**Water-powered wooden catapult kit**

**Who and why**
- Schools and science centres need a wooden construction kit that shows how water carries force.
- A class builds it once. The centre then uses it for years and mends it itself.

**What it does**
- A push of the hand, carried by water, works a catapult.
- It throws a ball of up to 10 g at least 300 mm across a table, with adjustable reach.
- The same stroke shows straight motion made into turning, a change of speed, a reversal and a change of shape.
- It turns all round and keeps its aim when the hand side is tugged.
- Gear shapes show on every side.

**Loads**
- Normal push 30 N. It must leave 10 N at the moving part at 120 mm/s, over at least 40 mm of travel.
- A 50 N push with any moving part held should break nothing.
- The loaded arm takes 1 N at rest (a 20 g load and the finger that places it) without tipping the model.

**Size and mass**
- Base within 200 x 200 mm; what stands on it may overhang.
- At most 400 mm high at rest, to fit a classroom shelf.
- At most 700 g without water.

**Use and repair**
- Indoors, on a table; spilt water is wiped up.
- Built with wood glue and bare hands.
- Parts that hold water come from ordinary stock. They and the throwing arm are changed by hand, without breaking a glued joint.
- Edges leave no soot on hands.

**Business**
- 5,000 kits a year.
- Factory cost €14, selling price €40.
- The maker is a small wooden-toy workshop. It has no money for moulds, and its cutting table takes stock up to 610 mm square.

# The design

**What 30 N of hand must do**

The loaded arm sets the useful load. A 10 g ball, the cup and the slats make about 0.05 N m about the arm's pivot. On a lever of about 15 mm that is 3.3 N. Lifting the moving parts adds about 1 N, and friction brings the need to about 5 N. The 10 N in the brief is therefore twice what raising the arm takes. Bringing it up to speed comes on top and has to be worked out before release. The hard case is a 50 N push against something held.

**Water in bought cylinders**

Moulded cylinders need tooling that the maker can't pay for, and bored wood would swell and leak. I use two 10 ml Luer-slip syringes, which any centre can reorder. The bore is 15.5 mm, so the piston has 189 mm². A 30 N push makes 1.6 bar and a 50 N push 2.7 bar. Equal syringes give equal travel, and I use 46 mm of it.

The 2 mm nozzles cost force. At 120 mm/s the water passes them at 7.2 m/s, which takes 26 kPa, or about 5 N, at each. With the tube I estimate 14 N of flow loss and 6 N of seal drag. That leaves 10 N moving and 24 N at rest.

**Why the arm is tripped, not pushed**

The simplest layout pins the syringe to the arm's tail. To turn the arm 61° over the brief's 40 mm, the tail would need a 38 mm lever. The cup, 247 mm out, would then move at only 0.8 m/s. From 0.5 m above the table that carries a ball about 0.25 m, which is too short. A shorter lever would throw faster but leave little travel for the other mechanisms.

So the syringe lifts a carriage, and the arm rides on it. For the first 28 mm the arm lies on a foam roller. Then its tail meets a fixed stop plate about 16 mm behind the pivot, and the last 18 mm of lift turns the arm 61°. At 120 mm/s the cup averages 1.8 m/s, for a throw of just over 0.5 m. The arm flies on until the top plate catches it at 70.5°. The tail then clears the carriage deck by 1.3 mm. At 0.4 mm, play in the pivot could let it strike the deck first. Three peg holes, 28, 48 and 88 mm from the pivot, set the reach. In a hole at 68 mm the peg's end would land on the foam roller.

With the arm held and 50 N on the hand, the lift has 44 N. The tail's effective lever grows to 23 mm at the end, so the arm sees 1.0 N m. Across its first peg hole the 16 x 3 mm slat bends at about 55 MPa. Solid beech with the grain along it takes about 110 MPa, so the slats are beech and not plywood. The 5 mm pivot shaft is tighter, at about 90 MPa.

**Four demonstrations from one carriage**

A separate cylinder for each demonstration would multiply the bought parts and break the cost aim. Everything hangs on the carriage instead.

- **Turning:** a ten-tooth, module 4 pinion rolls on a fixed rack. Over 46 mm it turns 132°.
- **Speed:** a twelve-tooth gear drives an eight-tooth one, so a propeller turns 1.5 times as far. Only two rubber rings grip it. Held, it slips at an estimated 20 to 50 N mm, which is under 4 N at the rack. The large gear is glued. Held, it twists the pinion's shaft with 44 N x 20 mm = 0.88 N m. That would be about 36 MPa in a 5 mm shaft, and beech shears along the grain at about 15 MPa. So this shaft is 8 mm thick and sees about 9 MPa.
- **Reversal:** a 100 mm link turns a crank wheel through 99°, and an equal link on the opposite pin pulls a ball-topped rod down 48 mm.
- **Change of shape:** four 67 mm links form a diamond whose height grows from 69.5 to 115.5 mm.

The carriage slides on two 5 mm dowels, 60 mm apart. Its two plates are 60.5 mm apart along the rods. The arm's pivot is only 5.5 mm ahead of them, so the load along the rods hardly tilts the carriage.

**A tower that leans, on a base that stays put**

In an upright tower the resting arm would point 10.8° downward. Leaning the tower back 16.5° brings the cup end 5.7° above level.

The arm overhangs the base. At the longest reach the cup is 294 mm from the swivel, so 1 N there tips with 0.20 N m about the edge of a 180 mm base. The model's 5.2 N, acting near the swivel, resists with 0.47 N m. The base is 9 mm MDF, about 215 g. At 18 mm the whole would weigh about 745 g and miss the limit.

The tower turns on a dowel peg. Two rings press it down with about 9 N. With its weight and a friction of 0.3 at 39 mm, that gives 0.14 N m. A tug on the tube slides the base before it turns the tower.

**Sheet, dowel and bar**

At 5,000 kits a year without moulds, flat pieces are the cheap ones. All 56 plywood pieces are 3 mm thick and nest on one 605 mm sheet. A laser would be quick but chars the edges, so they are routed. The cutter leaves round inside corners, so slots and tabs get 2 mm drilled reliefs. Slots are 3.2 mm wide for sheet of 2.9 to 3.1 mm.

Nearly all rods and pins are 5 mm beech dowel, sawn and tumbled. Holes are 0.1 mm wider than the dowel where it is fixed and 0.4 mm wider where it runs. Blocks are sawn from 11 mm square beech and balls are turned. The legs' backs and the three ribs carry ornamental teeth, which cost only cutter path.

**Rings and tube**

Glued plywood caps or push-on rubber rings hold the pins. Running rings are set with a 0.3 mm card. A soft 3 x 5 mm tube stretches over both nozzles. It passes through a 6.2 mm hole in the shelf, where two rings squeeze it on the nozzle and hold the barrel down. It then runs in front of the discs to the hand syringe.

**Building and mending**

The stand is glued on the bench and set on its peg. Shelf, frames, top plate, ribs and rack follow, then the syringe. The carriage slides in from the front and the guide rods drop through it. Crank, diamond, propeller and arm come next, then the filled tube and the loose balls.

To change the lift syringe, pull off the tube and its two rings, then one small ring and the 3 mm pin behind the plunger. The arm comes out with its shaft. Frames and gears are glued, so a broken one must be cut out. The brief wants the centre to mend the kit itself, so this stays open: I have to ask the buyer whether cutting out will do. If not, these parts need pins and rings instead of glue.

**Check against the brief**

- **Throw of 300 mm with 10 g:** just over 0.5 m estimated; to be tested. Reach adjustable: met, three positions.
- **Four changes of motion:** met.
- **10 N at 120 mm/s from 30 N:** estimated at just 10 N, with no reserve; to be tested. If it falls short, the nozzles need a wider bore.
- **Travel:** met, 46 mm.
- **50 N with a part held:** missed. With the arm held, the slat and shaft stay below 110 MPa. With the large gear held, the pinion's shaft stays below 15 MPa. With the ball rod held, both links pull on the crank wheel, together with about 100 N at mid-stroke, 23 mm outside its bearing. That is about 190 MPa in the 5 mm axle, which breaks. At the bottom of the stroke the rod's link lies within 4° of the crank's line. Without play in the pins it would pull with about 340 N there, and with the other link put about 170 MPa in even an 8 mm axle. A thicker axle alone is therefore no sure cure. Before release I have to work out a drive that lets go of the rod when it is held, or an axle, cheeks, shelf and ball rod that stand this pull.
- **1 N on the arm:** met by a factor of 2.3 against tipping.
- **All-round turning:** met, with the hand syringe trailing. Holding the aim: to be tested, since a tug that slides the base can turn it too. In that case the base must grip the table better, and the swivel must be made stiffer too, or the tug will turn the tower on its peg instead.
- **Base:** met, 180 x 180 mm. **Height at rest:** met, 350 mm. The cup rises to about 605 mm in use.
- **Mass:** about 530 g estimated, 600 g with dense plywood; to be weighed.
- **Gear shapes:** met: the 22-tooth disc shows all round, gears and crank wheel on the right, rack and pinion on the left, toothed legs and ribs behind. **No soot:** met by routing.
- **Assembly and changes by hand:** met in the layout; to be tried with a class. **Mending of glued frames and gears:** open until the buyer has answered.
- **Spilt water:** to be tested. MDF swells if it is left wet. Should wiping not prevent that, the base needs a sealing coat, which the model doesn't have yet.
- **Years of use:** not shown; wear in the wooden bearings and the arm's repeated shocks have to be tested.
- **Volume:** one nested sheet per kit makes 5,000 sheets a year. Whether the cutting table can rout them isn't shown; the time per sheet has to be worked out.
- **Cost:** not costed; parts and hours have to be added up against the €14 before release. The single sheet thickness, MDF base, bought syringes and shared carriage serve it.

The model doesn't have a cure for the held ball rod yet: its crank axle is still 5 mm thick, and the rod's drive can't let go.

design.py (build123d, millimetres) builds the pieces and their assembly, and ends with product, the parts list, where each made piece names the folder of its shop programs. Its other words: bodies: what moves as one, the first standing still; joins: how the copies of a body hold; joints: a tree, each at 0 in the pose drawn; holds_by: the pair that keeps a setting, or hand, or load; loose: taken away before the rest moves; stops: copies that meet at the end of a range; loops: pins that close a linkage; couples: gears, screws, belts and cables; followers: pushed along until they touch; cables: drawn only; order: each copy with the way it comes from, and how far; show: about six seconds of the product at work; along: threaded on before the wire is fixed; beside: lies by the product; tube: a soft hose that may be pinched shut; in_place: wound, tied or threaded where it sits; carries: the load of its use; yearly: how many are made in a year; spec: the ratings, loads, sizes and flows of such a product; drives: what moves each axis; tools: tool points with their payload. Part 1 of 2:

FILE: design.py
"""A plywood catapult kit, worked by a pair of syringes."""
from math import acos, asin, atan2, cos, degrees, dist, pi, radians, sin, tan

from build123d import *


# x runs across, toward the crank side. The tower leans back: in it, u runs rearward
# from the guide rods, and w along them from the top of the shelf.

# Stock and fits
PLY = 3  # calibrated sheet, sanded to 2.9 to 3.1
SLOT = 3.2
DOWEL = 5  # gauged, 4.9 to 5
SNUG_HOLE = 5.1  # a dowel is located or glued
RUN_HOLE = 5.4  # a dowel turns or slides
SHAFT_D, SHAFT_SNUG, SHAFT_RUN = 8, 8.1, 8.4  # the pinion's shaft, which is twisted when the large gear is held
PLAY = 0.3  # between layers that move: each ring is pushed home against a card of this thickness
LEAD_IN = 0.3  # on dowel ends and the mouths of their holes
MOUTH_R = 0.8  # leads slots and tabs in
INSIDE_R = 1.2  # left by the cutter
RELIEF_D, RELIEF_IN = 2, 0.5  # drilled in the corners of slots and tabs
BAR = 11  # square beech bar
CAP_D = 17
RING_BORE, RING_CORD = 4.5, 2  # a push-on retainer, which grips a dowel with 4 to 10 N
TIGHT_BORE = 3.5  # the same cord, for the slat peg's groove
WIDE_BORE = 7.5  # the same cord, for the pinion's shaft
SMALL_BORE, SMALL_CORD = 2.5, 1.5  # for the cheek pin
RING_OUT = PLAY + RING_CORD / 2  # a ring's middle, from the face that runs against it
RING_TIGHT = RING_CORD / 2 - 0.25  # from a face that it is pushed tight against
SMALL_TIGHT = SMALL_CORD / 2 - 0.15

# Base and stand
BASE, BASE_T, BASE_TURN = 180, 9, -13
PEG_DEEP = 7  # the swivel peg bottoms in the base
DISC_TEETH, DISC_TIP, DISC_ROOT = 22, 58, 51
FOOT_Z = BASE_T + PLY
PLAIN_R, PLAIN_Z = 48, 24
CLIP_OUT, CLIP_TOP, CLIP_LAP = 52, 38, 45
CLIP_TAB = (37, 46)
CLIP_ANGLES = (0, 90, 180, 270)
LEG_X, LEG_TAB = 21.5, 20
LEG_CENTRE, LEG_TIP, LEG_ROOT, LEG_PITCH = (66, -20), 64, 54, 22.5
LEG_SPARE_HOLE = (66, 27)

# Tower
LEAN = 16.5
SHELF_Y, SHELF_Z = -48, 88
SHELF_FRONT = -21
SHELF_REAR, SHELF_LAP = 83, 74
SHELF_TAB, TAB_OUT = (32, 52), 53
CHEEK_LAP = -16
LEDGE_W, LEDGE_REAR = 9.5, 170
LEDGE_FRONT, LEDGE_LAP = 98, 103
FRAME_X = 39.5
FRAME_OUT = FRAME_X + PLY
TIE = (43, -15)  # cross dowel through frames and legs
BALL_PEG = (94, 11)
TOP_W, TOP_TAB, TOP_NOTCH = 220, (16, 35), -5
STOP_U, STOP_W, STOP_WIDE, STOP_TAB = 10, 199, 41, 21
GLUE_BLOCK_L = 24  # backs the stop plate against the tail's rearward push
RIBS = [(53, 211.5), (69, 185.5), (76, 159.5)]  # centre u, underside w
RIB_TIP, RIB_ROOT, RIB_FRONT, RIB_LAP = 54, 48, -10, -5
ROD_X, ROD_FOOT = 30, -10
STROKE = 46

# Carriage, at the bottom of its stroke
WING_X = 45.5
WING_OUT = WING_X + PLY
FLOOR_W, DECK_W = 87, 147.5
FLOOR_STEP, DECK_STEP = -30, -32
DECK_REAR = 3.8  # clears the arm's tail by 1.3 when the top plate catches the arm, more than the pivot's play uses up
LUG = 20
PIVOT, ROLLER, LUG_PIN = (-5.5, 159), (-67, 139), (-11, 76)
ROLLER_D, ROLLER_L, ROLLER_BORE = 20, 35, 4.5  # foam: it cushions the falling arm
TAPE_T, TAPE_GLUE = 0.15, 0.03
CLASP_X, CLASP_LAP = 6, -16  # the cheeks that clasp the plunger
CLASP_SLOT = 2.2  # takes a thumb disc of up to 2
CLASP_PIN, CLASP_PIN_D, CLASP_HOLE = (7.5, 80), 3, 3.1

# Rack, gears and propeller
PRESSURE_ANGLE, BACKLASH = 25, 0.5
RACK_MODULE, PINION_TEETH = 4, 10
GEAR_MODULE, LARGE_TEETH, SMALL_TEETH = 3.2, 12, 8
PINION = (26.5, 116)
PROPELLER = (PINION[0] - GEAR_MODULE * (LARGE_TEETH + SMALL_TEETH) / 2, PINION[1])
PINION_R = RACK_MODULE * PINION_TEETH / 2
RACK_LINE, RACK_PITCH = PINION[0] + PINION_R, pi * RACK_MODULE
RACK_FIRST, RACK_TEETH = 105.7, 7
PINION_TURN = degrees((RACK_FIRST + RACK_PITCH / 2 - PINION[1]) / PINION_R)
RACK_X, GEAR_X, PROPELLER_X = 54.5, 53.5, 74
BRACKETS = [(53.5, 195.5), (63.5, 95)]  # u of the rack's tab, underside w
RACK_TAB = 15
BRACKET_TAB = (-11, 5)

# Crank, long links and ball rod
CRANK, CRANK_R, CRANK_X = (-26, 2), 29, 58
CRANK_TEETH, CRANK_TIP, CRANK_ROOT = 14, 40, 32
WINDOW_R, WINDOW_L, WINDOW_WIDE = 18.5, 24, 12.5
CRANK_CHEEKS = (19, 40)
LONG_LINK, LONG_WIDE, DIAMOND_LINK, DIAMOND_WIDE, LINK_END = 100, 8.5, 67, 10, 18
LINK_X = CRANK_X + 2 * PLY + PLAY
CAP_X = LINK_X + PLY + PLAY
HUB_X = CAP_X + 2 * PLAY  # the link passes under the hub's cap, so the carriage can sink 3 further on a short syringe
GUIDES = [(63.5, 17), (70, 137)]  # u of the hole, underside w
GUIDE_TAB = 14
SLIDER_X = 58
SLIDER_L, SPACER_L = 36, 14.5
BALL_D = 27
BALL_HOLE, BALL_SINK = 13, 6.5

# Diamond
DIAMOND_FOOT = (LUG_PIN[0], 6.5)
INNER_X = WING_OUT + PLY + PLAY
OUTER_X = INNER_X + PLY + PLAY
DIAMOND_CAP_X = OUTER_X + PLY + PLAY

# Arm and cup: distances forward of the pivot
SLAT_WIDE, TAIL, INNER_END = 16, 34, 134
ARM_HOLES = (28, 48, 88)  # the peg sets the reach; at 68, its end would land on the roller
ARM_PEG, OUTER_START, OUTER_END, CUP_AT, BAND_AT = ARM_HOLES[1], 40, 258, 247, 128
PIVOT_BLOCK_L = 28
SLAT_Z = 5  # the joint between the slats, above the pivot
SEAT_DEEP, SEAT_WIDE, SLAT_WAIST = 1, 14.1, 14  # the inner slat is cogged into the pivot block
PIVOT_RISE = SLAT_Z + SEAT_DEEP - BAR / 2
CUP_FLOOR, CUP_SHOULDER, CUP_MOUTH, CUP_RIM, CUP_H, CUP_STEP = 43, 55, 58, 63, 35, 5
CUP_WALL, CUP_CORNER, CUP_CURL = 0.3, 2.5, 2
CUP_BEAD_D, CUP_BEAD = 33, 0.8  # the ring pressed into its floor

# Dowel lengths
GUIDE_ROD, BALL_ROD, TAIL_ROD = 240, 188, 86
CROSS_SHAFT, PROPELLER_SHAFT, TIE_DOWEL, CRANK_AXLE = 114, 137, 98, 62
LONG_PIN, PIN, SHORT_PIN, CLASP_PIN_L = 30, 24, 18, 43
SLAT_PEG = 13  # clears the deck in the rearmost hole
PEG_GROOVE_D = 4  # the slat peg's ring sits in a groove, so that the shocks of a throw can't work it off
PEG_GROOVE_Z = SLAT_PEG - 3 * PLY - RING_TIGHT
PEG = 33

# Syringes: ISO 7886-1, 10 ml in 53 mm of travel, with a Luer slip nozzle (ISO 80369-7: 6% taper, 4 at the tip, 7.5 to 10.5 long)
BARREL_D, BORE, BARREL_L, BARREL_FLOOR = 17, 15.5, 66, 3
NOZZLE_D, NOZZLE_L, NOZZLE_TAPER, NOZZLE_BORE = 4, 9, 0.06, 2
FLANGE_L, THUMB_D, THUMB_T, PISTON_L, STEM_WIDE = 27, 18, 1.5, 8, 14.5
TUBE_D, TUBE_BORE = 5, 3  # stretched over the nozzles, so that it grips
TUBE_FLARE, TUBE_BITE = 3, 0.1
TUBE_HOLE = 6.2  # the tube passes through the shelf and takes the whole nozzle
HAND_AT, HAND_HEADING = (144, -62, THUMB_D / 2), 51
TUBE_WAY = [(2, -65, 57), (13, -80, 45), (28, -97, 32), (46, -111, 19), (63, -115, 10), (81, -112, 4.5), (101, -102, 3.5), (119, -89, 6)]


def toward(a, b):
    return degrees(atan2(b[1] - a[1], b[0] - a[0]))


def polar(r, angle, about=(0, 0)):
    return (about[0] + r * cos(radians(angle)), about[1] + r * sin(radians(angle)))


def knee(a, ra, b, rb):
    """Where a link of length ra from a meets one of length rb from b, left of the line a to b."""
    d = dist(a, b)
    return polar(ra, toward(a, b) + degrees(acos((ra**2 + d**2 - rb**2) / (2 * ra * d))), a)


def upright(u, w):
    """A point of the leaning tower as y and z."""
    return polar(w, 90 - LEAN, polar(u, -LEAN, (SHELF_Y, SHELF_Z)))


# The linkages at the bottom of the stroke
CRANK_PIN = knee(CRANK, CRANK_R, LUG_PIN, LONG_LINK)
CRANK_TURN = toward(CRANK, CRANK_PIN)
LEVER_PIN = polar(-CRANK_R, CRANK_TURN, CRANK)
SLIDER_FOOT = (GUIDES[0][0], GUIDES[0][1] + PLY / 2)
SLIDER_TURN = toward(*GUIDES)
SLIDER_OFF = dist(SLIDER_FOOT, LEVER_PIN) * sin(radians(toward(SLIDER_FOOT, LEVER_PIN) - SLIDER_TURN))
SLIDER_PIN = polar(LONG_LINK, SLIDER_TURN - degrees(asin(SLIDER_OFF / LONG_LINK)), LEVER_PIN)
DIAMOND_FRONT = knee(DIAMOND_FOOT, DIAMOND_LINK, LUG_PIN, DIAMOND_LINK)
DIAMOND_REAR = knee(LUG_PIN, DIAMOND_LINK, DIAMOND_FOOT, DIAMOND_LINK)
ARM_TURN = toward(ROLLER, PIVOT) - degrees(asin((ROLLER_D / 2 + TAPE_T - SLAT_Z + PLY) / dist(ROLLER, PIVOT)))
STOP_EDGE = (STOP_U, STOP_W - STROKE)
THROW = ARM_TURN - toward(PIVOT, STOP_EDGE) + degrees(asin((SLAT_Z + PLY) / dist(PIVOT, STOP_EDGE)))
CATCH_EDGE = (TOP_NOTCH, TOP_W - STROKE)  # the arm flies on a little, until the top plate catches it
SWING = 180 + ARM_TURN - toward(PIVOT, CATCH_EDGE) - degrees(asin((SLAT_Z + PLY) / dist(PIVOT, CATCH_EDGE)))


# Sketch helpers
def outline(*runs):
    """A face through runs of points: two make a line, more a spline, and lines join the runs."""
    with BuildSketch() as sketch:
        with BuildLine():
            for run, following in zip(runs, runs[1:] + runs[:1]):
                if len(run) > 1:
                    (Spline if len(run) > 2 else Line)(*run)
                if dist(run[-1], following[0]) > 1e-6:
                    Line(run[-1], following[0])
        make_face()
    return facing_up(sketch.face())


def facing_up(face):
    return face if face.normal_at().Z > 0 else -face


def mirrored(*runs):
    """The runs of a right half, followed by those of the left half."""
    return runs + tuple([(-x, y) for x, y in reversed(run)] for run in reversed(runs))


def rounded(points):
    """A polygon; a third number is that corner's radius."""
    with BuildSketch() as sketch:
        add(outline(*[[p[:2]] for p in points]))
        for radius in sorted({p[2] for p in points if len(p) > 2}):
            corners = [p[:2] for p in points if p[2:] == (radius,)]
            fillet([v for v in sketch.vertices() if any(dist((v.X, v.Y), c) < 1e-4 for c in corners)], radius)
    return sketch.face()


def cogs(tip, root, pitch, first, count, about=(0, 0), radius=2):
    """The corners of ornamental teeth, anticlockwise."""
    shape = ((root, -0.31, INSIDE_R), (tip, -0.16, radius), (tip, 0.16, radius), (root, 0.31, INSIDE_R))
    return [(*polar(r, first + (k + part) * pitch, about), corner) for k in range(count) for r, part, corner in shape]


def involute_gear(module, teeth):
    """Stub involute teeth with round tips and roots; a tooth lies on +x."""
    pitch_r = module * teeth / 2
    base_r = pitch_r * cos(radians(PRESSURE_ANGLE))

    def unwound(r):
        return tan(acos(base_r / r)) - acos(base_r / r)

    def flank(r, way, middle):
        half = (pi * module - BACKLASH) / (4 * pitch_r) + unwound(pitch_r) - unwound(max(r, base_r))
        return polar(r, middle + way * degrees(half))

    radii = (pitch_r - 0.68 * module, pitch_r, pitch_r + 0.68 * module)
    with BuildSketch() as sketch:
        with BuildLine():
            for k in range(teeth):
                middle, following = 360 * k / teeth, 360 * (k + 1) / teeth
                rising = ThreePointArc(*[flank(r, -1, middle) for r in radii])
                falling = ThreePointArc(*[flank(r, 1, middle) for r in reversed(radii)])
                TangentArc(rising @ 1, falling @ 0, tangent=rising % 1)
                TangentArc(falling @ 1, flank(radii[0], -1, following), tangent=falling % 1)
        make_face()
    return facing_up(sketch.face())


def between(x0, x1, y0, y1):
    return outline([(x0, y0), (x1, y0)], [(x1, y1), (x0, y1)])


def slot_x(x0, x1, y):
    """The slot along x for a sheet that lies from y to y + PLY."""
    return between(x0, x1, y + (PLY - SLOT) / 2, y + (PLY + SLOT) / 2)


def slot_y(x, y0, y1):
    return between(x + (PLY - SLOT) / 2, x + (PLY + SLOT) / 2, y0, y1)


def both(x):
    """Where the two sheets begin whose inner faces lie at +x and -x."""
    return (x, -x - PLY)


def eased(span):
    """A mortise's ends for a tab."""
    return (span[0] - (SLOT - PLY) / 2, span[1] + (SLOT - PLY) / 2)


def holes(d, *places):
    with BuildSketch() as sketch:
        with Locations(*places):
            Circle(d / 2)
    return sketch.sketch


def routed(profile):
    """The profile as the router leaves it: square inside corners relieved, the others rounded, and slots and tabs led in."""
    face = profile.faces()[0]
    square, other, walls, outer = [], [], [], []
    for vertex in face.vertices():
        at = Vector(vertex)
        edges = [e for e in face.edges() if min((e @ 0 - at).length, (e @ 1 - at).length) < 1e-5]
        if len(edges) != 2:
            continue
        a, b = [e % 0 if (e @ 0 - at).length < 1e-5 else -(e % 1) for e in edges]
        if a.dot(b) <= -0.99:
            continue
        if face.is_inside(at + (a + b) * 0.1):
            if min(e.length for e in edges) > 3 * MOUTH_R:
                outer.append((at, edges))
        elif abs(a.dot(b)) < 1e-4 and all(e.geom_type == GeomType.LINE for e in edges):
            square.append(at + (a + b) * RELIEF_IN)
            walls += edges
        else:
            other.append(at)
    mouths = [at for at, edges in outer if any(e in walls for e in edges)]
    for radius, corners in ((INSIDE_R, other), (MOUTH_R, mouths)):
        if corners:
            face = face.fillet_2d(radius, [face.vertices().sort_by_distance(at)[0] for at in corners])
    with BuildSketch() as sketch:
        add(face)
        if square:
            add(holes(RELIEF_D, *square), mode=Mode.SUBTRACT)
    return sketch.sketch


def bore_mouths(face):
    """The edges of the round holes in a face."""
    return [wire.edge() for wire in face.inner_wires() if len(wire.edges()) == 1]


def top_mouths(builder):
    return bore_mouths(builder.faces().sort_by(Axis.Z)[-1])


CUT = Mode.SUBTRACT


# Base and stand
def make_base():
    with BuildPart() as base:
        with BuildSketch():
            Rectangle(BASE, BASE)
        extrude(amount=BASE_T)
        with Locations((0, 0, BASE_T)):
            Hole(SNUG_HOLE / 2, PEG_DEEP)
        chamfer(top_mouths(base), LEAD_IN)
    return base.part


def make_toothed_disc():
    with BuildPart() as disc:
        with BuildSketch(mode=Mode.PRIVATE) as profile:
            add(rounded(cogs(DISC_TIP, DISC_ROOT, 360 / DISC_TEETH, 0, DISC_TEETH)))
            Circle(RUN_HOLE / 2, mode=CUT)
            for angle in CLIP_ANGLES:
                add(slot_x(*eased(CLIP_TAB), -PLY / 2).rotate(Axis.Z, angle), mode=CUT)
            for x in both(LEG_X):
                add(slot_y(x, *eased((-LEG_TAB / 2, LEG_TAB / 2))), mode=CUT)
        extrude(routed(profile.sketch), PLY)
        chamfer(top_mouths(disc), LEAD_IN)
    return disc.part


def make_plain_disc():
    with BuildPart() as disc:
        with BuildSketch(mode=Mode.PRIVATE) as profile:
            Circle(PLAIN_R)
            Circle(RUN_HOLE / 2, mode=CUT)  # the swivel's upper bearing
            for angle in CLIP_ANGLES:
                add(slot_x(CLIP_LAP, PLAIN_R, -PLY / 2).rotate(Axis.Z, angle), mode=CUT)
            for x in both(LEG_X):
                add(slot_y(x, 0, PLAIN_R), mode=CUT)
        extrude(routed(profile.sketch), PLY)
        chamfer(top_mouths(disc), LEAD_IN)
    return disc.part


def make_clip():
    with BuildPart() as clip:
        with BuildSketch(mode=Mode.PRIVATE) as profile:
            add(rounded([(CLIP_OUT, FOOT_Z), (CLIP_OUT, CLIP_TOP, 10), (27, CLIP_TOP, 9), (27, PLAIN_Z + 1), (34, PLAIN_Z + 1), (34, FOOT_Z)]))
            add(between(*CLIP_TAB, BASE_T + PLAY, FOOT_Z))
            add(slot_x(0, CLIP_LAP, PLAIN_Z), mode=CUT)
        extrude(routed(profile.sketch), PLY)
    return clip.part


def make_leg():
    """A segment of a large gear, drawn upright; it takes the plain disc, the shelf and the ledge in slots."""
    back = cogs(LEG_TIP, LEG_ROOT, LEG_PITCH, -2 - LEAN, 5, upright(*LEG_CENTRE), radius=4)
    hook = [(*upright(44, 28), 6), (*upright(44, 12), 3), (*upright(65, 12), 5), upright(65, -PLY)]
    front = [(*upright(20, -PLY), 4), (-54, 60, 3), (-51, 40, 30), (-33, FOOT_Z)]
    leaning = Location((SHELF_Y, SHELF_Z), -LEAN)
    with BuildPart() as leg:
        with BuildSketch(mode=Mode.PRIVATE) as profile:
            add(rounded([(46, FOOT_Z), (56, 16, 3), *back, *hook, *front]))
            add(between(-LEG_TAB / 2, LEG_TAB / 2, BASE_T + PLAY, FOOT_Z))
            add(slot_x(-BASE, 0, PLAIN_Z), mode=CUT)
            add(leaning * slot_x(0, SHELF_LAP, -PLY), mode=CUT)
            add(leaning * slot_x(LEDGE_LAP, LEDGE_REAR, LEDGE_W), mode=CUT)
            add(holes(SNUG_HOLE, upright(*TIE), upright(*BALL_PEG), upright(*LEG_SPARE_HOLE)), mode=CUT)
        extrude(routed(profile.sketch), PLY)
        chamfer(top_mouths(leg), LEAD_IN)
    return leg.part


# Tower
def make_shelf():
    ear, near = 1, CRANK_CHEEKS[1] + PLY  # the ears end just ahead of the frames, flush with the outer cheeks
    with BuildPart() as shelf:
        with BuildSketch(mode=Mode.PRIVATE) as profile:
            add(rounded([(near, SHELF_FRONT), (near, ear), (FRAME_X, ear), (FRAME_X, SHELF_TAB[0]), (TAB_OUT, SHELF_TAB[0], 7),
                         (TAB_OUT, SHELF_TAB[1], 7), (FRAME_X, SHELF_TAB[1]), (FRAME_X, SHELF_REAR, 8), (-FRAME_X, SHELF_REAR, 8),
                         (-FRAME_X, SHELF_TAB[1]), (-TAB_OUT, SHELF_TAB[1], 7), (-TAB_OUT, SHELF_TAB[0], 7), (-FRAME_X, SHELF_TAB[0]),
                         (-FRAME_X, ear), (-WING_OUT, ear, 2), (-WING_OUT, SHELF_FRONT)]))
            for x in both(LEG_X):
                add(slot_y(x, SHELF_LAP, SHELF_REAR), mode=CUT)
            for x in (*CRANK_CHEEKS, -WING_OUT):
                add(slot_y(x, SHELF_FRONT, CHEEK_LAP), mode=CUT)
            Circle(TUBE_HOLE / 2, mode=CUT)
            add(holes(SNUG_HOLE, (ROD_X, 0), (-ROD_X, 0)), mode=CUT)
        extrude(routed(profile.sketch), PLY)
        chamfer(top_mouths(shelf), LEAD_IN)
    return shelf.part


def make_ledge():
    with BuildPart() as ledge:
        with BuildSketch(mode=Mode.PRIVATE) as profile:
            add(outline([(-30, LEDGE_FRONT), (30, LEDGE_FRONT)], [(23, 155), (15, 166), (0, LEDGE_REAR), (-15, 166), (-23, 155)]))
            for x in both(LEG_X):
                add(slot_y(x, LEDGE_FRONT, LEDGE_LAP), mode=CUT)
        extrude(routed(profile.sketch), PLY)
    return ledge.part


def frame_profile():
    beak = PIVOT[1] + STROKE + DOWEL / 2  # the pivot shaft stops here
    with BuildSketch() as profile:
        add(outline(
            [(28, 97), (33, 88), (35, 76), (32, 63), (25, 52), (12, 25), (3, 0), (6, -14), (16, -26), (38, -33), (60, -26), (74, -7),
             (83, 25), (89, 60), (91, 100), (89, 130), (83, 158), (75, 182), (64, 203), (50, 222), (33, 234), (15, 237), (-4, 233), (-20, 216)],
            [(-20, 214), (-13, 210), (PIVOT[0] - 2, beak)],
            [(PIVOT[0] + 2, beak), (12, 205), (25, 201), (36, 192), (44, 177), (49, 150), (48, 130), (42, 112), (28, 97)]))
        add(slot_x(*eased(SHELF_TAB), -PLY), mode=CUT)
        add(slot_x(*eased(TOP_TAB), TOP_W), mode=CUT)
        for u, w in RIBS:
            add(slot_x(u + RIB_LAP, u + RIB_TIP, w), mode=CUT)
        add(holes(SNUG_HOLE, TIE), mode=CUT)
    return profile.sketch


def make_near_frame():
    with BuildPart() as frame:
        with BuildSketch(mode=Mode.PRIVATE) as profile:
            add(frame_profile())
            for u, w in GUIDES:
                add(slot_x(*eased((u - GUIDE_TAB / 2, u + GUIDE_TAB / 2)), w), mode=CUT)
        extrude(routed(profile.sketch), PLY)
        chamfer(top_mouths(frame), LEAD_IN)
    return frame.part


def make_far_frame():
    with BuildPart() as frame:
        with BuildSketch(mode=Mode.PRIVATE) as profile:
            add(frame_profile())
            for u, w in BRACKETS:
                add(slot_x(*eased((u + BRACKET_TAB[0], u + BRACKET_TAB[1])), w), mode=CUT)
        extrude(routed(profile.sketch), PLY)
        chamfer(top_mouths(frame), LEAD_IN)
    return frame.part


def make_top_plate():
    half = [(11, TOP_NOTCH, 2), (13, -15, 5), (FRAME_X, -15), (FRAME_X, TOP_TAB[0]), (TAB_OUT, TOP_TAB[0], 8), (TAB_OUT, TOP_TAB[1], 8),
            (FRAME_X, TOP_TAB[1]), (FRAME_X, 50, 3)]
    with BuildPart() as plate:
        with BuildSketch(mode=Mode.PRIVATE) as profile:
            add(rounded(half + [(-x, *rest) for x, *rest in reversed(half)]))
            add(slot_x(*eased((-STOP_TAB / 2, STOP_TAB / 2)), STOP_U), mode=CUT)
            add(holes(SNUG_HOLE, (ROD_X, 0), (-ROD_X, 0)), mode=CUT)
        extrude(routed(profile.sketch), PLY)
        chamfer(top_mouths(plate), LEAD_IN)
    return plate.part


def make_stop_plate():
    """Its lower edge trips the tail of the arm."""
    with BuildPart() as plate:
        with BuildSketch(mode=Mode.PRIVATE) as profile:
            add(between(-STOP_WIDE / 2, STOP_WIDE / 2, STOP_W, TOP_W))
            add(between(-STOP_TAB / 2, STOP_TAB / 2, TOP_W, TOP_W + PLY))
            with Locations((0, TOP_W + PLY)):
                Ellipse(STOP_TAB / 2, 8.5)
        extrude(routed(profile.sketch), PLY)
    return plate.part


def make_rib():
    teeth, pitch = 11, 17
    with BuildPart() as rib:
        with BuildSketch(mode=Mode.PRIVATE) as profile:
            add(rounded([(RIB_ROOT, RIB_FRONT, 2), *cogs(RIB_TIP, RIB_ROOT, pitch, 90 - pitch * (teeth - 1) / 2, teeth), (-RIB_ROOT, RIB_FRONT, 2)]))
            with Locations((0, RIB_FRONT)):
                Ellipse(29, 37, mode=CUT)
            for x in both(FRAME_X):
                add(slot_y(x, RIB_FRONT, RIB_LAP), mode=CUT)
        extrude(routed(profile.sketch), PLY)
    return rib.part


def make_rack():
    """Module 4, teeth forward, with a tab at each end for the brackets."""
    (top_u, top_w), (foot_u, foot_w) = BRACKETS
    slope = tan(radians(PRESSURE_ANGLE))
    half, high, deep = (RACK_PITCH - BACKLASH) / 4, 0.95 * RACK_MODULE, 1.1 * RACK_MODULE
    tooth = ((deep, half + slope * deep, INSIDE_R), (-high, half - slope * high, 1.5), (-high, slope * high - half, 1.5), (deep, -half - slope * deep, INSIDE_R))
    teeth = [(RACK_LINE + du, RACK_FIRST + k * RACK_PITCH + dw, r) for k in reversed(range(RACK_TEETH)) for du, dw, r in tooth]
    last = RACK_FIRST + RACK_TEETH * RACK_PITCH
    with BuildPart() as rack:
        with BuildSketch(mode=Mode.PRIVATE) as profile:
            add(rounded([(77, foot_w + PLY), (85, 130, 150), (81, 168, 50), (66, top_w), (RACK_LINE - high, top_w),
                         (RACK_LINE - high, last + slope * high - half, 1.5), (RACK_LINE + deep, last - half - slope * deep, INSIDE_R),
                         *teeth, (RACK_LINE + deep, foot_w + PLY)]))
            for u, w, out in ((top_u, top_w, 14), (foot_u, foot_w + PLY, -12)):
                add(rounded([(u - RACK_TAB / 2, w), (u + RACK_TAB / 2, w), (u + RACK_TAB / 2, w + out, 7), (u - RACK_TAB / 2, w + out, 7)]))
            add(holes(SNUG_HOLE, (68, 173), (76, 136), (74, 117)), mode=CUT)
        extrude(routed(profile.sketch), PLY)
        chamfer(top_mouths(rack), LEAD_IN)
    return rack.part


def make_rack_bracket():
    with BuildPart() as bracket:
        with BuildSketch(mode=Mode.PRIVATE) as profile:
            add(rounded([(-FRAME_OUT, -17), (-FRAME_OUT, BRACKET_TAB[0]), (-30, BRACKET_TAB[0], 6), (-30, BRACKET_TAB[1], 6),
                         (-FRAME_OUT, BRACKET_TAB[1]), (-FRAME_OUT, 26), (-66, 22, 14), (-66, -14, 12)]))
            add(slot_y(-RACK_X - PLY, *eased((-RACK_TAB / 2, RACK_TAB / 2))), mode=CUT)
        extrude(routed(profile.sketch), PLY)
    return bracket.part


def make_rod_guide():
    tab, wide = GUIDE_TAB / 2, 12
    half = [(68, 9, 8), (FRAME_OUT, wide), (FRAME_OUT, tab), (FRAME_X - 4, tab, 3)]
    with BuildPart() as guide:
        with BuildSketch(mode=Mode.PRIVATE) as profile:
            add(rounded(half + [(x, -y, *r) for x, y, *r in reversed(half)]))
            add(holes(RUN_HOLE, (SLIDER_X, 0)), mode=CUT)
        extrude(routed(profile.sketch), PLY)
        chamfer(top_mouths(guide), LEAD_IN)
    return guide.part


def make_crank_cheek():
    with BuildPart() as cheek:
        with BuildSketch(mode=Mode.PRIVATE) as profile:
            add(outline([(-6, 0), (-8, 8), (-14, 15), (-22, 17), (-31, 13), (-37, 4), (-35, -5), (-26, -12), (-17, -19), (-7, -23)], [(-6, -20), (-8, -12), (-7, -PLY)]))
            add(slot_x(CHEEK_LAP, 0, -PLY), mode=CUT)
            add(holes(RUN_HOLE, CRANK), mode=CUT)
        extrude(routed(profile.sketch), PLY)
        chamfer(top_mouths(cheek), LEAD_IN)
    return cheek.part


def make_diamond_cheek():
    with BuildPart() as cheek:
        with BuildSketch(mode=Mode.PRIVATE) as profile:
            add(outline([(-2, 0), (-2, 7), (-5, 13), (-12, 16), (-20, 12), (-23, 2), (-21, -8), (-14, -17), (-3, -23)], [(-3, -22), (-5, -12), (-4, -PLY)]))
            add(slot_x(CHEEK_LAP, 0, -PLY), mode=CUT)
            add(holes(SNUG_HOLE, DIAMOND_FOOT), mode=CUT)
        extrude(routed(profile.sketch), PLY)
        chamfer(top_mouths(cheek), LEAD_IN)
    return cheek.part


# Carriage
def make_wing():
    """Four feathers in front; one lug rises through the deck, the other hangs through the floor."""
    top, low = DECK_W + PLY, FLOOR_W + PLY
    notches = [(-62, 130), (-50, 115), (-42, 101)]
    tips = [(-77, 140), (-68, 122), (-56, 108), (-48, 93)]
    starts = [(-62, top)] + [(u, w - INSIDE_R) for u, w in notches]
    ends = [(u, w + INSIDE_R) for u, w in notches] + [(-38, FLOOR_W)]
    with BuildPart() as wing:
        with BuildSketch(mode=Mode.PRIVATE) as profile:
            with BuildLine():
                for start, tip, end in zip(starts, tips, ends):
                    Spline(start, tip, end, tangents=[(-1, 0), (1, 0)])
                for end, start in zip(ends, starts[1:]):
                    TangentArc(end, start, tangent=(1, 0))
                Polyline(ends[-1], (FLOOR_STEP, FLOOR_W), (FLOOR_STEP, low), (20, low))
                Spline((20, low), (32, 100), (37, 118), (32, 137), (20, DECK_W))
                Polyline((20, DECK_W), (DECK_STEP, DECK_W), (DECK_STEP, top), starts[0])
            make_face()
            for (u, w), root, out in ((PIVOT, DECK_W, 11), (LUG_PIN, low, -9)):
                add(rounded([(u - LUG / 2, root), (u + LUG / 2, root), (u + LUG / 2, w + out, 9.5), (u - LUG / 2, w + out, 9.5)]))
            add(holes(RUN_HOLE, ROLLER, PROPELLER), mode=CUT)
            add(holes(SHAFT_RUN, PINION), mode=CUT)
            add(holes(SNUG_HOLE, PIVOT, LUG_PIN), mode=CUT)
        extrude(routed(profile.sketch), PLY)
        chamfer(top_mouths(wing), LEAD_IN)
    return wing.part


def make_deck():
    """Cut back in the middle, where the tail of the arm swings down."""
    side = WING_OUT + (SLOT - PLY) / 2
    with BuildPart() as deck:
        with BuildSketch(mode=Mode.PRIVATE) as profile:
            add(outline(*mirrored([(side, DECK_STEP), (side, -53)], [(51, -53), (59, -43), (65, -27), (65, -8), (60, 9), (52, 20)], [(42, 20), (33, 11), (22, DECK_REAR)])))
            for x in both(WING_X):
                add(slot_y(x, *eased((PIVOT[0] - LUG / 2, PIVOT[0] + LUG / 2))), mode=CUT)
            add(holes(RUN_HOLE, (ROD_X, 0), (-ROD_X, 0)), mode=CUT)
        extrude(routed(profile.sketch), PLY)
        chamfer(top_mouths(deck), LEAD_IN)
    return deck.part


def make_floor():
    side = WING_OUT + (SLOT - PLY) / 2
    with BuildPart() as floor:
        with BuildSketch(mode=Mode.PRIVATE) as profile:
            add(outline(*mirrored([(14, -20), (29, -23), (43, FLOOR_STEP)], [(side, FLOOR_STEP), (side, -42)], [(52, -42), (60, -32), (65, -17), (64, -2), (59, 11), (50, 20)])))
            for x in both(WING_X):
                add(slot_y(x, *eased((LUG_PIN[0] - LUG / 2, LUG_PIN[0] + LUG / 2))), mode=CUT)
            for x in both(CLASP_X):
                add(slot_y(x, FLOOR_STEP, CLASP_LAP), mode=CUT)
            add(holes(RUN_HOLE, (ROD_X, 0), (-ROD_X, 0)), mode=CUT)
        extrude(routed(profile.sketch), PLY)
        chamfer(top_mouths(floor), LEAD_IN)
    return floor.part


def make_plunger_cheek():
    """With a short plunger, its lower edge lands on the barrel's flange and stops the carriage."""
    claw = BARREL_L + 1
    with BuildPart() as cheek:
        with BuildSketch(mode=Mode.PRIVATE) as profile:
            add(outline([(15, 92), (11, 99), (0, 102), (-14, 102), (-24, 97), (-27, 89), (-23, 82), (-13, 78), (-3, 74), (4, 69), (11, claw)],
                        [(21, claw), (16, 73), (15, 82)]))
            add(slot_x(CLASP_LAP, 20, FLOOR_W), mode=CUT)
            add(between(-THUMB_D / 2 - 1, 20, FLOOR_W - CLASP_SLOT, FLOOR_W), mode=CUT)
            add(holes(CLASP_HOLE, CLASP_PIN), mode=CUT)
        extrude(routed(profile.sketch), PLY)
        chamfer(top_mouths(cheek), LEAD_IN)
    return cheek.part


# Gears, propeller, crank and links
def gear(module, teeth, bore=SNUG_HOLE):
    with BuildPart() as wheel:
        with BuildSketch():
            add(involute_gear(module, teeth))
            Circle(bore / 2, mode=CUT)
        extrude(amount=PLY)
        chamfer(top_mouths(wheel), LEAD_IN)
    return wheel.part


def make_pinion():
    return gear(RACK_MODULE, PINION_TEETH, SHAFT_SNUG)


def make_large_gear():
    return gear(GEAR_MODULE, LARGE_TEETH, SHAFT_SNUG)


def make_small_gear():
    return gear(GEAR_MODULE, SMALL_TEETH)


def make_propeller():
    blade = ([(5, 9), (6, 22), (7, 35), (6, 47), (3, 60), (-2, 73), (-8, 84), (-16, 94)], [(-17, 93), (-13, 82), (-11, 68), (-11, 54), (-11, 40), (-9, 24), (-5, 9)])
    with BuildPart() as propeller:
        with BuildSketch(mode=Mode.PRIVATE) as profile:
            add(outline(*blade, *[[(-x, -y) for x, y in run] for run in blade]))
            Circle(12)
            Circle(SNUG_HOLE / 2, mode=CUT)
        extrude(routed(profile.sketch), PLY)
        chamfer(top_mouths(propeller), LEAD_IN)
    return propeller.part


def make_crank_wheel():
    arc = (WINDOW_L**2 + WINDOW_WIDE**2) / (4 * WINDOW_WIDE)
    with BuildSketch() as window:
        with Locations((arc - WINDOW_WIDE / 2, 0)):
            Circle(arc)
        with Locations((WINDOW_WIDE / 2 - arc, 0)):
            Circle(arc, mode=Mode.INTERSECT)
    with BuildPart() as wheel:
        with BuildSketch(mode=Mode.PRIVATE) as profile:
            add(rounded(cogs(CRANK_TIP, CRANK_ROOT, 360 / CRANK_TEETH, 0, CRANK_TEETH, radius=2.5)))
            with PolarLocations(WINDOW_R, 4, start_angle=45):
                add(window.sketch, mode=CUT)
            add(holes(SNUG_HOLE, (0, 0), (CRANK_R, 0), (-CRANK_R, 0)), mode=CUT)
        extrude(routed(profile.sketch), PLY)
        chamfer(top_mouths(wheel), LEAD_IN)
    return wheel.part


def link(length, wide):
    with BuildPart() as bar:
        with BuildSketch(mode=Mode.PRIVATE) as profile:
            add(between(0, length, -wide / 2, wide / 2))
            with Locations((0, 0), (length, 0)):
                Circle(LINK_END / 2)
                Circle(RUN_HOLE / 2, mode=CUT)
        extrude(routed(profile.sketch), PLY)
        chamfer(top_mouths(bar), LEAD_IN)
    return bar.part


def make_long_link():
    return link(LONG_LINK, LONG_WIDE)


def make_diamond_link():
    return link(DIAMOND_LINK, DIAMOND_WIDE)


def make_cap():
    with BuildPart() as cap:
        with BuildSketch():
            Circle(CAP_D / 2)
            Circle(SNUG_HOLE / 2, mode=CUT)
        extrude(amount=PLY)
        chamfer(top_mouths(cap), LEAD_IN)
    return cap.part


# Arm and cup. The slats are solid beech with the grain along them
def slat(start, end, pegs):
    with BuildSketch() as strip:
        add(between(-SLAT_WIDE / 2, SLAT_WIDE / 2, -end, -start))
        add(holes(SNUG_HOLE, *[(0, -at) for at in pegs]), mode=CUT)
    return strip.sketch


def make_inner_slat():
    with BuildPart() as strip:
        with BuildSketch(mode=Mode.PRIVATE) as profile:
            add(slat(-TAIL, INNER_END, ARM_HOLES))
            for way in (1, -1):
                add(between(way * SLAT_WAIST / 2, way * SLAT_WIDE, *eased((-BAR / 2, BAR / 2))), mode=CUT)
        extrude(routed(profile.sketch), PLY)
        chamfer(top_mouths(strip), LEAD_IN)
    return strip.part


def make_outer_slat():
    with BuildPart() as strip:
        extrude(slat(OUTER_START, OUTER_END, (ARM_PEG, CUP_AT)), PLY)
        chamfer(top_mouths(strip), LEAD_IN)
    return strip.part


def make_cup():
    """A thin portion cup with a bead in its floor, a stacking step and a rolled rim."""
    bead, curl = CUP_BEAD_D / 2, (CUP_RIM / 2 - CUP_CURL / 2, CUP_H - CUP_CURL / 2)
    floor = [(SNUG_HOLE / 2, 0), (bead - 1, 0), (bead, CUP_BEAD), (bead + 1, 0)]
    wall = [(CUP_FLOOR / 2, 0), (CUP_SHOULDER / 2, CUP_H - CUP_STEP - 1), (CUP_MOUTH / 2 - 0.3, CUP_H - CUP_STEP), (CUP_MOUTH / 2, CUP_H - CUP_WALL)]
    inside = [(r, z + CUP_WALL) for r, z in floor] + [(r - CUP_WALL, z + CUP_WALL) for r, z in wall]
    with BuildPart() as cup:
        with BuildSketch(Plane.XZ):
            with BuildLine():
                outer = Polyline(*floor, *wall, (curl[0], CUP_H - CUP_WALL))
                inner = Polyline(*inside, (curl[0], CUP_H))
                rolls = [CenterArc(curl, CUP_CURL / 2 - t, 90, -240) for t in (0, CUP_WALL)]
                Line(outer @ 0, inner @ 0)
                Line(rolls[0] @ 1, rolls[1] @ 1)
            make_face()
            for corner, radius in ((wall[0], CUP_CORNER), (inside[len(floor)], CUP_CORNER - CUP_WALL)):
                fillet(vertices().sort_by_distance(corner)[0], radius)
        revolve(axis=Axis.Z)
    return cup.part


# Blocks, roller, balls and dowels
def block(length, bore, rise=0):
    """Square bar, drilled along z; its middle lies rise above the bore."""
    with BuildPart() as bar:
        with BuildSketch():
            with Locations((0, rise)):
                Rectangle(BAR, BAR)
            Circle(bore / 2, mode=CUT)
        extrude(amount=length)
        chamfer(bar.edges().filter_by(GeomType.CIRCLE), LEAD_IN)
    return bar.part


def make_pivot_block():
    with BuildPart() as pivot:
        add(block(PIVOT_BLOCK_L, RUN_HOLE, PIVOT_RISE))
        with Locations((0, SLAT_Z, PIVOT_BLOCK_L / 2)):
            Box(BAR, SEAT_DEEP, SEAT_WIDE, align=(Align.CENTER, Align.MIN, Align.CENTER), mode=CUT)
    return pivot.part


def make_spacer_block():
    return block(SPACER_L, SNUG_HOLE)


def make_slider_block():
    with BuildPart() as slider:
        add(block(SLIDER_L, SNUG_HOLE))
        with BuildSketch(Plane.YZ):
            add(holes(SNUG_HOLE, (0, SLIDER_L / 2)))
        extrude(amount=BAR, both=True, mode=CUT)
        chamfer(bore_mouths(slider.faces().sort_by(Axis.X)[-1]), LEAD_IN)
    return slider.part


def make_glue_block():
    with BuildPart() as bar:
        with BuildSketch():
            Rectangle(BAR, BAR)
        extrude(amount=GLUE_BLOCK_L)
    return bar.part


def sleeve(outside, bore):
    with BuildPart() as tube:
        with BuildSketch():
            Circle(outside / 2)
            Circle(bore / 2, mode=CUT)
        extrude(amount=ROLLER_L)
    return tube.part


def make_roller():
    return sleeve(ROLLER_D, ROLLER_BORE)


def make_roller_tape():
    return sleeve(ROLLER_D + 2 * TAPE_T, ROLLER_D + 2 * TAPE_GLUE)


def make_ball():
    with BuildPart() as ball:
        Sphere(BALL_D / 2)
        with Locations((0, 0, BALL_D / 2)):
            CounterSinkHole(SNUG_HOLE / 2, BALL_SINK / 2, BALL_HOLE, 90)
    return ball.part


def dowel(length, d=DOWEL):
    with BuildPart() as rod:
        with BuildSketch():
            Circle(d / 2)
        extrude(amount=length)
        chamfer(rod.edges().filter_by(GeomType.CIRCLE), LEAD_IN)
    return rod.part


def make_guide_rod():
    return dowel(GUIDE_ROD)


def make_ball_rod():
    return dowel(BALL_ROD)


def make_tail_rod():
    return dowel(TAIL_ROD)


def make_cross_shaft():
    return dowel(CROSS_SHAFT)


def make_pinion_shaft():
    return dowel(CROSS_SHAFT, SHAFT_D)


def make_propeller_shaft():
    return dowel(PROPELLER_SHAFT)


def make_tie_dowel():
    return dowel(TIE_DOWEL)


def make_crank_axle():
    return dowel(CRANK_AXLE)


def make_long_pin():
    return dowel(LONG_PIN)


def make_pin():
    return dowel(PIN)


def make_short_pin():
    return dowel(SHORT_PIN)


def make_peg():
    return dowel(PEG)


def make_slat_peg():
    with BuildPart() as peg:
        add(dowel(SLAT_PEG))
        with BuildSketch(Plane.XY.offset(PEG_GROOVE_Z)):
            Circle(DOWEL)
            Circle(PEG_GROOVE_D / 2, mode=CUT)
        extrude(amount=RING_CORD / 2, both=True, mode=CUT)
    return peg.part


def make_cheek_pin():
    return dowel(CLASP_PIN_L, CLASP_PIN_D)


# Bought parts
def o_ring(bore, cord):
    with BuildPart() as ring:
        Torus((bore + cord) / 2, cord / 2)
    return ring.part


def make_ring():
    return o_ring(RING_BORE, RING_CORD)


def make_tight_ring():
    return o_ring(TIGHT_BORE, RING_CORD)


def make_wide_ring():
    return o_ring(WIDE_BORE, RING_CORD)


def make_small_ring():
    return o_ring(SMALL_BORE, SMALL_CORD)


def stretched(wide, high, cord, turns=1):
    """A rubber loop drawn tight round a flat section, as fitted."""
    with BuildPart() as loop:
        with BuildSketch():
            RectangleRounded(wide + 2 * cord - 0.2, high + 2 * cord - 0.2, cord)
            Rectangle(wide - 0.2, high - 0.2, mode=CUT)
        extrude(amount=cord * turns / 2, both=True)
        rims = [edge for face in loop.faces().filter_by(Plane.XY) for edge in face.outer_wire().edges()]
        fillet(rims, 0.45 * cord)
    return loop.part


def make_tab_ring():
    return stretched(SHELF_TAB[1] - SHELF_TAB[0], PLY, RING_CORD)


def make_band():
    return stretched(SLAT_WIDE, 2 * PLY, 1.4, turns=2)


def make_barrel():
    root = NOZZLE_D + NOZZLE_TAPER * NOZZLE_L
    with BuildPart() as barrel:
        with BuildSketch(Plane.XY.offset(BARREL_L)):
            SlotOverall(FLANGE_L, THUMB_D)
            Circle(BORE / 2, mode=CUT)
        extrude(amount=-THUMB_T)
        with BuildSketch(Plane.XZ):
            add(outline([(NOZZLE_BORE / 2, -NOZZLE_L), (NOZZLE_D / 2, -NOZZLE_L)], [(root / 2, 0), (BARREL_D / 2, 0)], [(BARREL_D / 2, BARREL_L), (BORE / 2, BARREL_L)],
                        [(BORE / 2, BARREL_FLOOR), (BORE / 2 - 1, BARREL_FLOOR)], [(NOZZLE_BORE / 2, 1)]))
        revolve(axis=Axis.Z)
    return barrel.part


def make_piston():
    lip, waist = BORE / 2, BORE / 2 - 0.6
    with BuildPart() as piston:
        with BuildSketch(Plane.XZ):
            add(outline([(0, 0), (lip, 0)], [(lip, 2), (waist, 3)], [(waist, PISTON_L - 3), (lip, PISTON_L - 2)], [(lip, PISTON_L), (3, PISTON_L)], [(3, 3), (0, 3)]))
        revolve(axis=Axis.Z)
    return piston.part


def make_plunger():
    length = FLOOR_W - BARREL_FLOOR
    with BuildPart() as plunger:
        with BuildSketch(Plane.XY.offset(PISTON_L)):
            for angle in (45, -45):
                Rectangle(STEM_WIDE, 1, rotation=angle)
        extrude(amount=length - PISTON_L)
        for d, z, thick in ((6, 3, PISTON_L - 3), (BORE - 0.7, PISTON_L, 1), (THUMB_D, length - THUMB_T, THUMB_T)):
            with BuildSketch(Plane.XY.offset(z)):
                Circle(d / 2)
            extrude(amount=thick)
    return plunger.part


# Frames of reference
TOWER = Location((0, SHELF_Y, SHELF_Z), (-LEAN, 0, 0))
SIDEWAYS = Plane.YZ.location
ARM = TOWER * Location((0, *PIVOT), (ARM_TURN, 0, 0))
SLIDER = TOWER * Location((SLIDER_X, *SLIDER_PIN), (SLIDER_TURN - 90, 0, 0))
HAND_WAY = Vector(*polar(1, HAND_HEADING), 0)
HAND = Plane(HAND_AT, x_dir=HAND_WAY.cross(Vector(0, 0, 1)), z_dir=HAND_WAY).location


def side(x, at=(0, 0), turn=0):
    """Stands a piece across the tower, from x toward +x, with its origin at (u, w)."""
    return TOWER * Pos(x, *at) * SIDEWAYS * Rot(0, 0, turn)


def level(w, u=0, x=0):
    return TOWER * Pos(x, u, w)


def make_tube():
    """As fitted: each end is stretched over the whole length of its nozzle."""
    free = -NOZZLE_L - TUBE_FLARE
    start, end = level(free).position, (HAND * Pos(0, 0, free)).position
    down = (start - level(0).position).normalized()
    bores = [(TUBE_BORE, free), (NOZZLE_D - TUBE_BITE, -NOZZLE_L), (NOZZLE_D - TUBE_BITE + NOZZLE_TAPER * (NOZZLE_L - PLAY), -PLAY)]
    inside = [[(d / 2, z)] for d, z in bores]
    outside = [[((d**2 + TUBE_D**2 - TUBE_BORE**2) ** 0.5 / 2, z)] for d, z in reversed(bores)]
    with BuildPart() as mouth:
        with BuildSketch(Plane.XZ):
            add(outline(*inside, *outside))
        revolve(axis=Axis.Z)
    with BuildPart() as tube:
        with BuildLine() as way:
            Spline(start, *TUBE_WAY, end, tangents=[down, HAND_WAY], tangent_scalars=(1, 1))
        with BuildSketch(Plane(start, z_dir=down)):
            Circle(TUBE_D / 2)
            Circle(TUBE_BORE / 2, mode=CUT)
        sweep(path=way.line)
        with Locations(level(0), HAND):
            add(mouth.part)
    return tube.part


CUP_Z = SLAT_Z + CUP_WALL
ROD_GAP = DOWEL / 2 + 0.5  # the ball rod and the tail rod end either side of the block's pin
BALL_Z = ROD_GAP + BALL_ROD + BALL_D / 2 - BALL_HOLE
PEG_END = 55 - CROSS_SHAFT

# The shot lies on the edge of the cup's caps and against its wall, as radius and height
CUP_FLARE = toward((CUP_FLOOR / 2, 0), (CUP_SHOULDER / 2, CUP_H - CUP_STEP - 1))
CAP_EDGE, WALL_FOOT = (CAP_D / 2, CUP_Z + 2 * PLY), (CUP_FLOOR / 2 - CUP_WALL, CUP_Z)
WALL_OFF = dist(CAP_EDGE, WALL_FOOT) * sin(radians(CUP_FLARE - toward(CAP_EDGE, WALL_FOOT)))
SHOT = polar(BALL_D / 2, CUP_FLARE - degrees(asin(2 * WALL_OFF / BALL_D - 1)), CAP_EDGE)

# Caps and rubber retaining rings: their body, what they are fixed to, their place.
# A cap is glued on a pin as its head, or on a plate as a boss; a headed pin comes out when its ring is pulled off.
CAPS = [
    ("carriage", "Long pin-1", side(CAP_X, LUG_PIN)),  # 1
    *[("crank", "Crank axle-1", side(x, CRANK)) for x in (CRANK_X + PLY, HUB_X)],  # 2, 3
    *[("crank", "Crank wheel-1", side(CRANK_X + PLY, at)) for at in (CRANK_PIN, LEVER_PIN)],  # 4, 5
    ("crank", "Short pin-1", side(CAP_X, CRANK_PIN)),  # 6
    ("crank", "Short pin-2", side(CAP_X, LEVER_PIN)),  # 7
    ("carriage", "Wing-2", side(-WING_OUT - PLY, LUG_PIN)),  # 8
    ("tower", "Diamond cheek-1", side(-WING_OUT - PLY, DIAMOND_FOOT)),  # 9
    ("carriage", "Pin-1", side(-DIAMOND_CAP_X - PLY, LUG_PIN)),  # 10
    ("tower", "Pin-2", side(-DIAMOND_CAP_X - PLY, DIAMOND_FOOT)),  # 11
    ("arm", "Slat peg-1", ARM * Pos(0, -ARM_PEG, SLAT_Z + PLY)),  # 12
    *[("arm", "Short pin-5", ARM * Pos(0, -CUP_AT, z)) for z in (CUP_Z, CUP_Z + PLY)],  # 13, 14
]

RINGS = [
    *[("tower", "Tie dowel-1", side(s * (FRAME_OUT + RING_TIGHT), TIE)) for s in (1, -1)],  # 1, 2
    *[("tower", f"Guide rod-{n}", level(w, x=x)) for w in (TOP_W + PLY + RING_TIGHT, -PLY - RING_TIGHT) for n, x in ((1, ROD_X), (2, -ROD_X))],  # 3 to 6
    *[("roller", "Cross shaft-2", side(s * (WING_OUT + RING_OUT), ROLLER)) for s in (1, -1)],  # 7, 8
    *[("carriage", "Cross shaft-3", side(s * x, PIVOT)) for x in (PIVOT_BLOCK_L / 2 + RING_OUT, WING_OUT + RING_TIGHT) for s in (1, -1)],  # 9 to 12
    *[("base", "Peg-1", Pos(0, 0, PLAIN_Z + PLY + RING_TIGHT + k * RING_CORD)) for k in (0, 1)],  # 13, 14 press the tower on the base; without them it lifts off
    *[("propeller", "Propeller shaft-1", side(x, PROPELLER)) for x in (WING_OUT + RING_OUT, WING_X - RING_OUT, -PROPELLER_X - PLY - RING_TIGHT)],  # 15 to 17
    ("carriage", "Long pin-1", side(WING_X - RING_TIGHT, LUG_PIN)),  # 18
    ("carriage", "Pin-1", side(-WING_X + RING_TIGHT, LUG_PIN)),  # 19
    ("tower", "Pin-2", side(-WING_X + RING_TIGHT, DIAMOND_FOOT)),  # 20
    ("crank", "Crank axle-1", side(CRANK_CHEEKS[0] - RING_OUT, CRANK)),  # 21
    ("crank", "Short pin-1", side(CRANK_X - RING_TIGHT, CRANK_PIN)),  # 22
    ("crank", "Short pin-2", side(CRANK_X - RING_TIGHT, LEVER_PIN)),  # 23
    ("ball rod", "Pin-3", side(LINK_X + PLY + RING_OUT, SLIDER_PIN)),  # 24
    *[("lower front link", "Short pin-3", side(-x, DIAMOND_FRONT)) for x in (INNER_X - RING_CORD / 2, OUTER_X + PLY + RING_OUT)],  # 25, 26
    *[("upper rear link", "Short pin-4", side(-x, DIAMOND_REAR)) for x in (INNER_X - RING_CORD / 2, OUTER_X + PLY + RING_OUT)],  # 27, 28
    ("arm", "Short pin-5", ARM * Pos(0, -CUP_AT, SLAT_Z - PLY - RING_TIGHT)),  # 29
    *[("tower", "Tube-1", level(-PLY - RING_TIGHT - k * RING_CORD)) for k in (0, 1)],  # 30, 31 squeeze the tube on the nozzle and hold the barrel down
    ("propeller", "Propeller shaft-1", side(-PROPELLER_X + RING_TIGHT, PROPELLER)),  # 32 grips the propeller against 17
]
WIDE_RINGS = [("pinion", "Pinion shaft-1", side(s * (WING_OUT + RING_OUT), PINION)) for s in (1, -1)]
TIGHT_RINGS = [("arm", "Slat peg-1", ARM * Pos(0, -ARM_PEG, SLAT_Z - PLY - RING_TIGHT))]
SMALL_RINGS = [("carriage", "Cheek pin-1", side(s * (CLASP_X + PLY + SMALL_TIGHT), CLASP_PIN)) for s in (1, -1)]  # one is pulled off to change the syringe
FITTINGS = (("Cap", CAPS, "glue"), ("Ring", RINGS, "press"), ("Tight ring", TIGHT_RINGS, "press"), ("Wide ring", WIDE_RINGS, "press"), ("Small ring", SMALL_RINGS, "press"))

if __name__ == "__main__":
    clip, leg, rib, bracket, guide = make_clip(), make_leg(), make_rib(), make_rack_bracket(), make_rod_guide()
    crank_cheek, wing, plunger_cheek = make_crank_cheek(), make_wing(), make_plunger_cheek()
    long_link, diamond_link, spacer, ball = make_long_link(), make_diamond_link(), make_spacer_block(), make_ball()
    guide_rod, cross_shaft, pin, short_pin = make_guide_rod(), make_cross_shaft(), make_pin(), make_short_pin()
    cap, ring, tight_ring, small_ring, tab_ring = make_cap(), make_ring(), make_tight_ring(), make_small_ring(), make_tab_ring()
    wide_ring = make_wide_ring()
    barrel, piston, plunger = make_barrel(), make_piston(), make_plunger()
    assembly = Compound(children=[
        Rot(0, 0, BASE_TURN) * make_base(),  # Base-1
        Pos(0, 0, BASE_T - PEG_DEEP) * make_peg(),  # Peg-1
        Pos(0, 0, BASE_T) * make_toothed_disc(),  # Toothed disc-1
        Pos(0, 0, PLAIN_Z) * make_plain_disc(),  # Plain disc-1
        *[Rot(0, 0, angle) * Location((0, PLY / 2, 0), (90, 0, 0)) * clip for angle in CLIP_ANGLES],  # Clip
        *[Pos(x, 0, 0) * SIDEWAYS * leg for x in both(LEG_X)],  # Leg
        level(-PLY) * make_shelf(),  # Shelf-1
        level(LEDGE_W) * make_ledge(),  # Ledge-1
        side(FRAME_X) * make_near_frame(),  # Near frame-1
        side(-FRAME_OUT) * make_far_frame(),  # Far frame-1
        level(TOP_W) * make_top_plate(),  # Top plate-1
        TOWER * Location((0, STOP_U + PLY, 0), (90, 0, 0)) * make_stop_plate(),  # Stop plate-1
        side(-GLUE_BLOCK_L / 2, (STOP_U + PLY + BAR / 2, TOP_W - BAR / 2)) * make_glue_block(),  # Glue block-1
        *[level(w, u) * rib for u, w in RIBS],  # Rib
        side(-RACK_X - PLY) * make_rack(),  # Rack-1
        *[level(w, u) * bracket for u, w in BRACKETS],  # Rack bracket
        *[level(w, u) * guide for u, w in GUIDES],  # Rod guide
        *[side(x) * crank_cheek for x in CRANK_CHEEKS],  # Crank cheek
        side(-WING_OUT) * make_diamond_cheek(),  # Diamond cheek-1
        side(-TIE_DOWEL / 2, TIE) * make_tie_dowel(),  # Tie dowel-1
        *[side(s * (FRAME_OUT + RING_CORD / 2), (sum(SHELF_TAB) / 2, -PLY / 2)) * tab_ring for s in (1, -1)],  # Tab ring
        side(PEG_END, BALL_PEG) * cross_shaft,  # Cross shaft-1
        side(PEG_END + BALL_HOLE - BALL_D / 2, BALL_PEG) * ball,  # Ball-1
        *[level(ROD_FOOT, x=x) * guide_rod for x in (ROD_X, -ROD_X)],  # Guide rod
        *[side(x) * wing for x in both(WING_X)],  # Wing
        level(DECK_W) * make_deck(),  # Deck-1
        level(FLOOR_W) * make_floor(),  # Floor-1
        *[side(x) * plunger_cheek for x in both(CLASP_X)],  # Plunger cheek
        side(-CLASP_X - PLY - 4, CLASP_PIN) * make_cheek_pin(),  # Cheek pin-1
        side(-CROSS_SHAFT / 2, ROLLER) * cross_shaft,  # Cross shaft-2
        side(-ROLLER_L / 2, ROLLER) * make_roller(),  # Roller-1
        side(-ROLLER_L / 2, ROLLER) * make_roller_tape(),  # Roller tape-1
        side(-CROSS_SHAFT / 2, PIVOT) * cross_shaft,  # Cross shaft-3
        side(-RACK_X - PLY, PINION) * make_pinion_shaft(),  # Pinion shaft-1
        side(-RACK_X - PLY, PINION, PINION_TURN) * make_pinion(),  # Pinion-1
        side(GEAR_X, PINION, 180 / LARGE_TEETH) * make_large_gear(),  # Large gear-1
        side(GEAR_X, PROPELLER) * make_small_gear(),  # Small gear-1
        side(GEAR_X + PLY - PROPELLER_SHAFT, PROPELLER) * make_propeller_shaft(),  # Propeller shaft-1
        side(-PROPELLER_X - PLY, PROPELLER) * make_propeller(),  # Propeller-1
        side(CAP_X + PLY - LONG_PIN, LUG_PIN) * make_long_pin(),  # Long pin-1
        side(WING_OUT, LUG_PIN, 45) * spacer,  # Spacer block-1
        side(CRANK_X - SPACER_L, CRANK, CRANK_TURN) * spacer,  # Spacer block-2
        side(HUB_X + PLY - CRANK_AXLE, CRANK) * make_crank_axle(),  # Crank axle-1
        side(CRANK_X, CRANK, CRANK_TURN) * make_crank_wheel(),  # Crank wheel-1
        side(CAP_X + PLY - SHORT_PIN, CRANK_PIN) * short_pin,  # Short pin-1
        side(CAP_X + PLY - SHORT_PIN, LEVER_PIN) * short_pin,  # Short pin-2
        side(LINK_X, CRANK_PIN, toward(CRANK_PIN, LUG_PIN)) * long_link,  # Long link-1
        side(LINK_X, LEVER_PIN, toward(LEVER_PIN, SLIDER_PIN)) * long_link,  # Long link-2
        SLIDER * Pos(0, 0, -SLIDER_L / 2) * make_slider_block(),  # Slider block-1
        SLIDER * Pos(0, 0, ROD_GAP) * make_ball_rod(),  # Ball rod-1
        SLIDER * Pos(0, 0, -ROD_GAP - TAIL_ROD) * make_tail_rod(),  # Tail rod-1
        SLIDER * Location((0, 0, BALL_Z), (180, 0, 0)) * ball,  # Ball-2
        side(-DIAMOND_CAP_X - PLY, LUG_PIN) * pin,  # Pin-1
        side(-DIAMOND_CAP_X - PLY, DIAMOND_FOOT) * pin,  # Pin-2
        side(SLIDER_X - BAR / 2, SLIDER_PIN) * pin,  # Pin-3
        side(-INNER_X - PLY, DIAMOND_FOOT, toward(DIAMOND_FOOT, DIAMOND_FRONT)) * diamond_link,  # Diamond link-1
        side(-INNER_X - PLY, LUG_PIN, toward(LUG_PIN, DIAMOND_REAR)) * diamond_link,  # Diamond link-2
        side(-OUTER_X - PLY, LUG_PIN, toward(LUG_PIN, DIAMOND_FRONT)) * diamond_link,  # Diamond link-3
        side(-OUTER_X - PLY, DIAMOND_FOOT, toward(DIAMOND_FOOT, DIAMOND_REAR)) * diamond_link,  # Diamond link-4
        side(-OUTER_X - SHORT_PIN / 2, DIAMOND_FRONT) * short_pin,  # Short pin-3
        side(-OUTER_X - SHORT_PIN / 2, DIAMOND_REAR) * short_pin,  # Short pin-4
        side(-PIVOT_BLOCK_L / 2, PIVOT, ARM_TURN) * make_pivot_block(),  # Pivot block-1
        ARM * Pos(0, 0, SLAT_Z) * make_inner_slat(),  # Inner slat-1
        ARM * Pos(0, 0, SLAT_Z - PLY) * make_outer_slat(),  # Outer slat-1
        ARM * Pos(0, -ARM_PEG, SLAT_Z + 2 * PLY - SLAT_PEG) * make_slat_peg(),  # Slat peg-1
        ARM * Location((0, -BAND_AT, SLAT_Z), (90, 0, 0)) * make_band(),  # Band-1
        ARM * Pos(0, -CUP_AT, SLAT_Z) * make_cup(),  # Cup-1
        ARM * Pos(0, -CUP_AT, CUP_Z + 2 * PLY - SHORT_PIN) * short_pin,  # Short pin-5
        ARM * Location((0, SHOT[0] - CUP_AT, SHOT[1]), (90, 0, 0)) * ball,  # Ball-3
        *[place * cap for _, _, place in CAPS],  # Cap
        *[place * ring for _, _, place in RINGS],  # Ring
        *[place * tight_ring for _, _, place in TIGHT_RINGS],  # Tight ring
        *[place * wide_ring for _, _, place in WIDE_RINGS],  # Wide ring
        *[place * small_ring for _, _, place in SMALL_RINGS],  # Small ring
        level(0) * barrel,  # Lift barrel-1
        level(BARREL_FLOOR) * piston,  # Lift piston-1
        level(BARREL_FLOOR) * plunger,  # Lift plunger-1
        HAND * barrel,  # Hand barrel-1
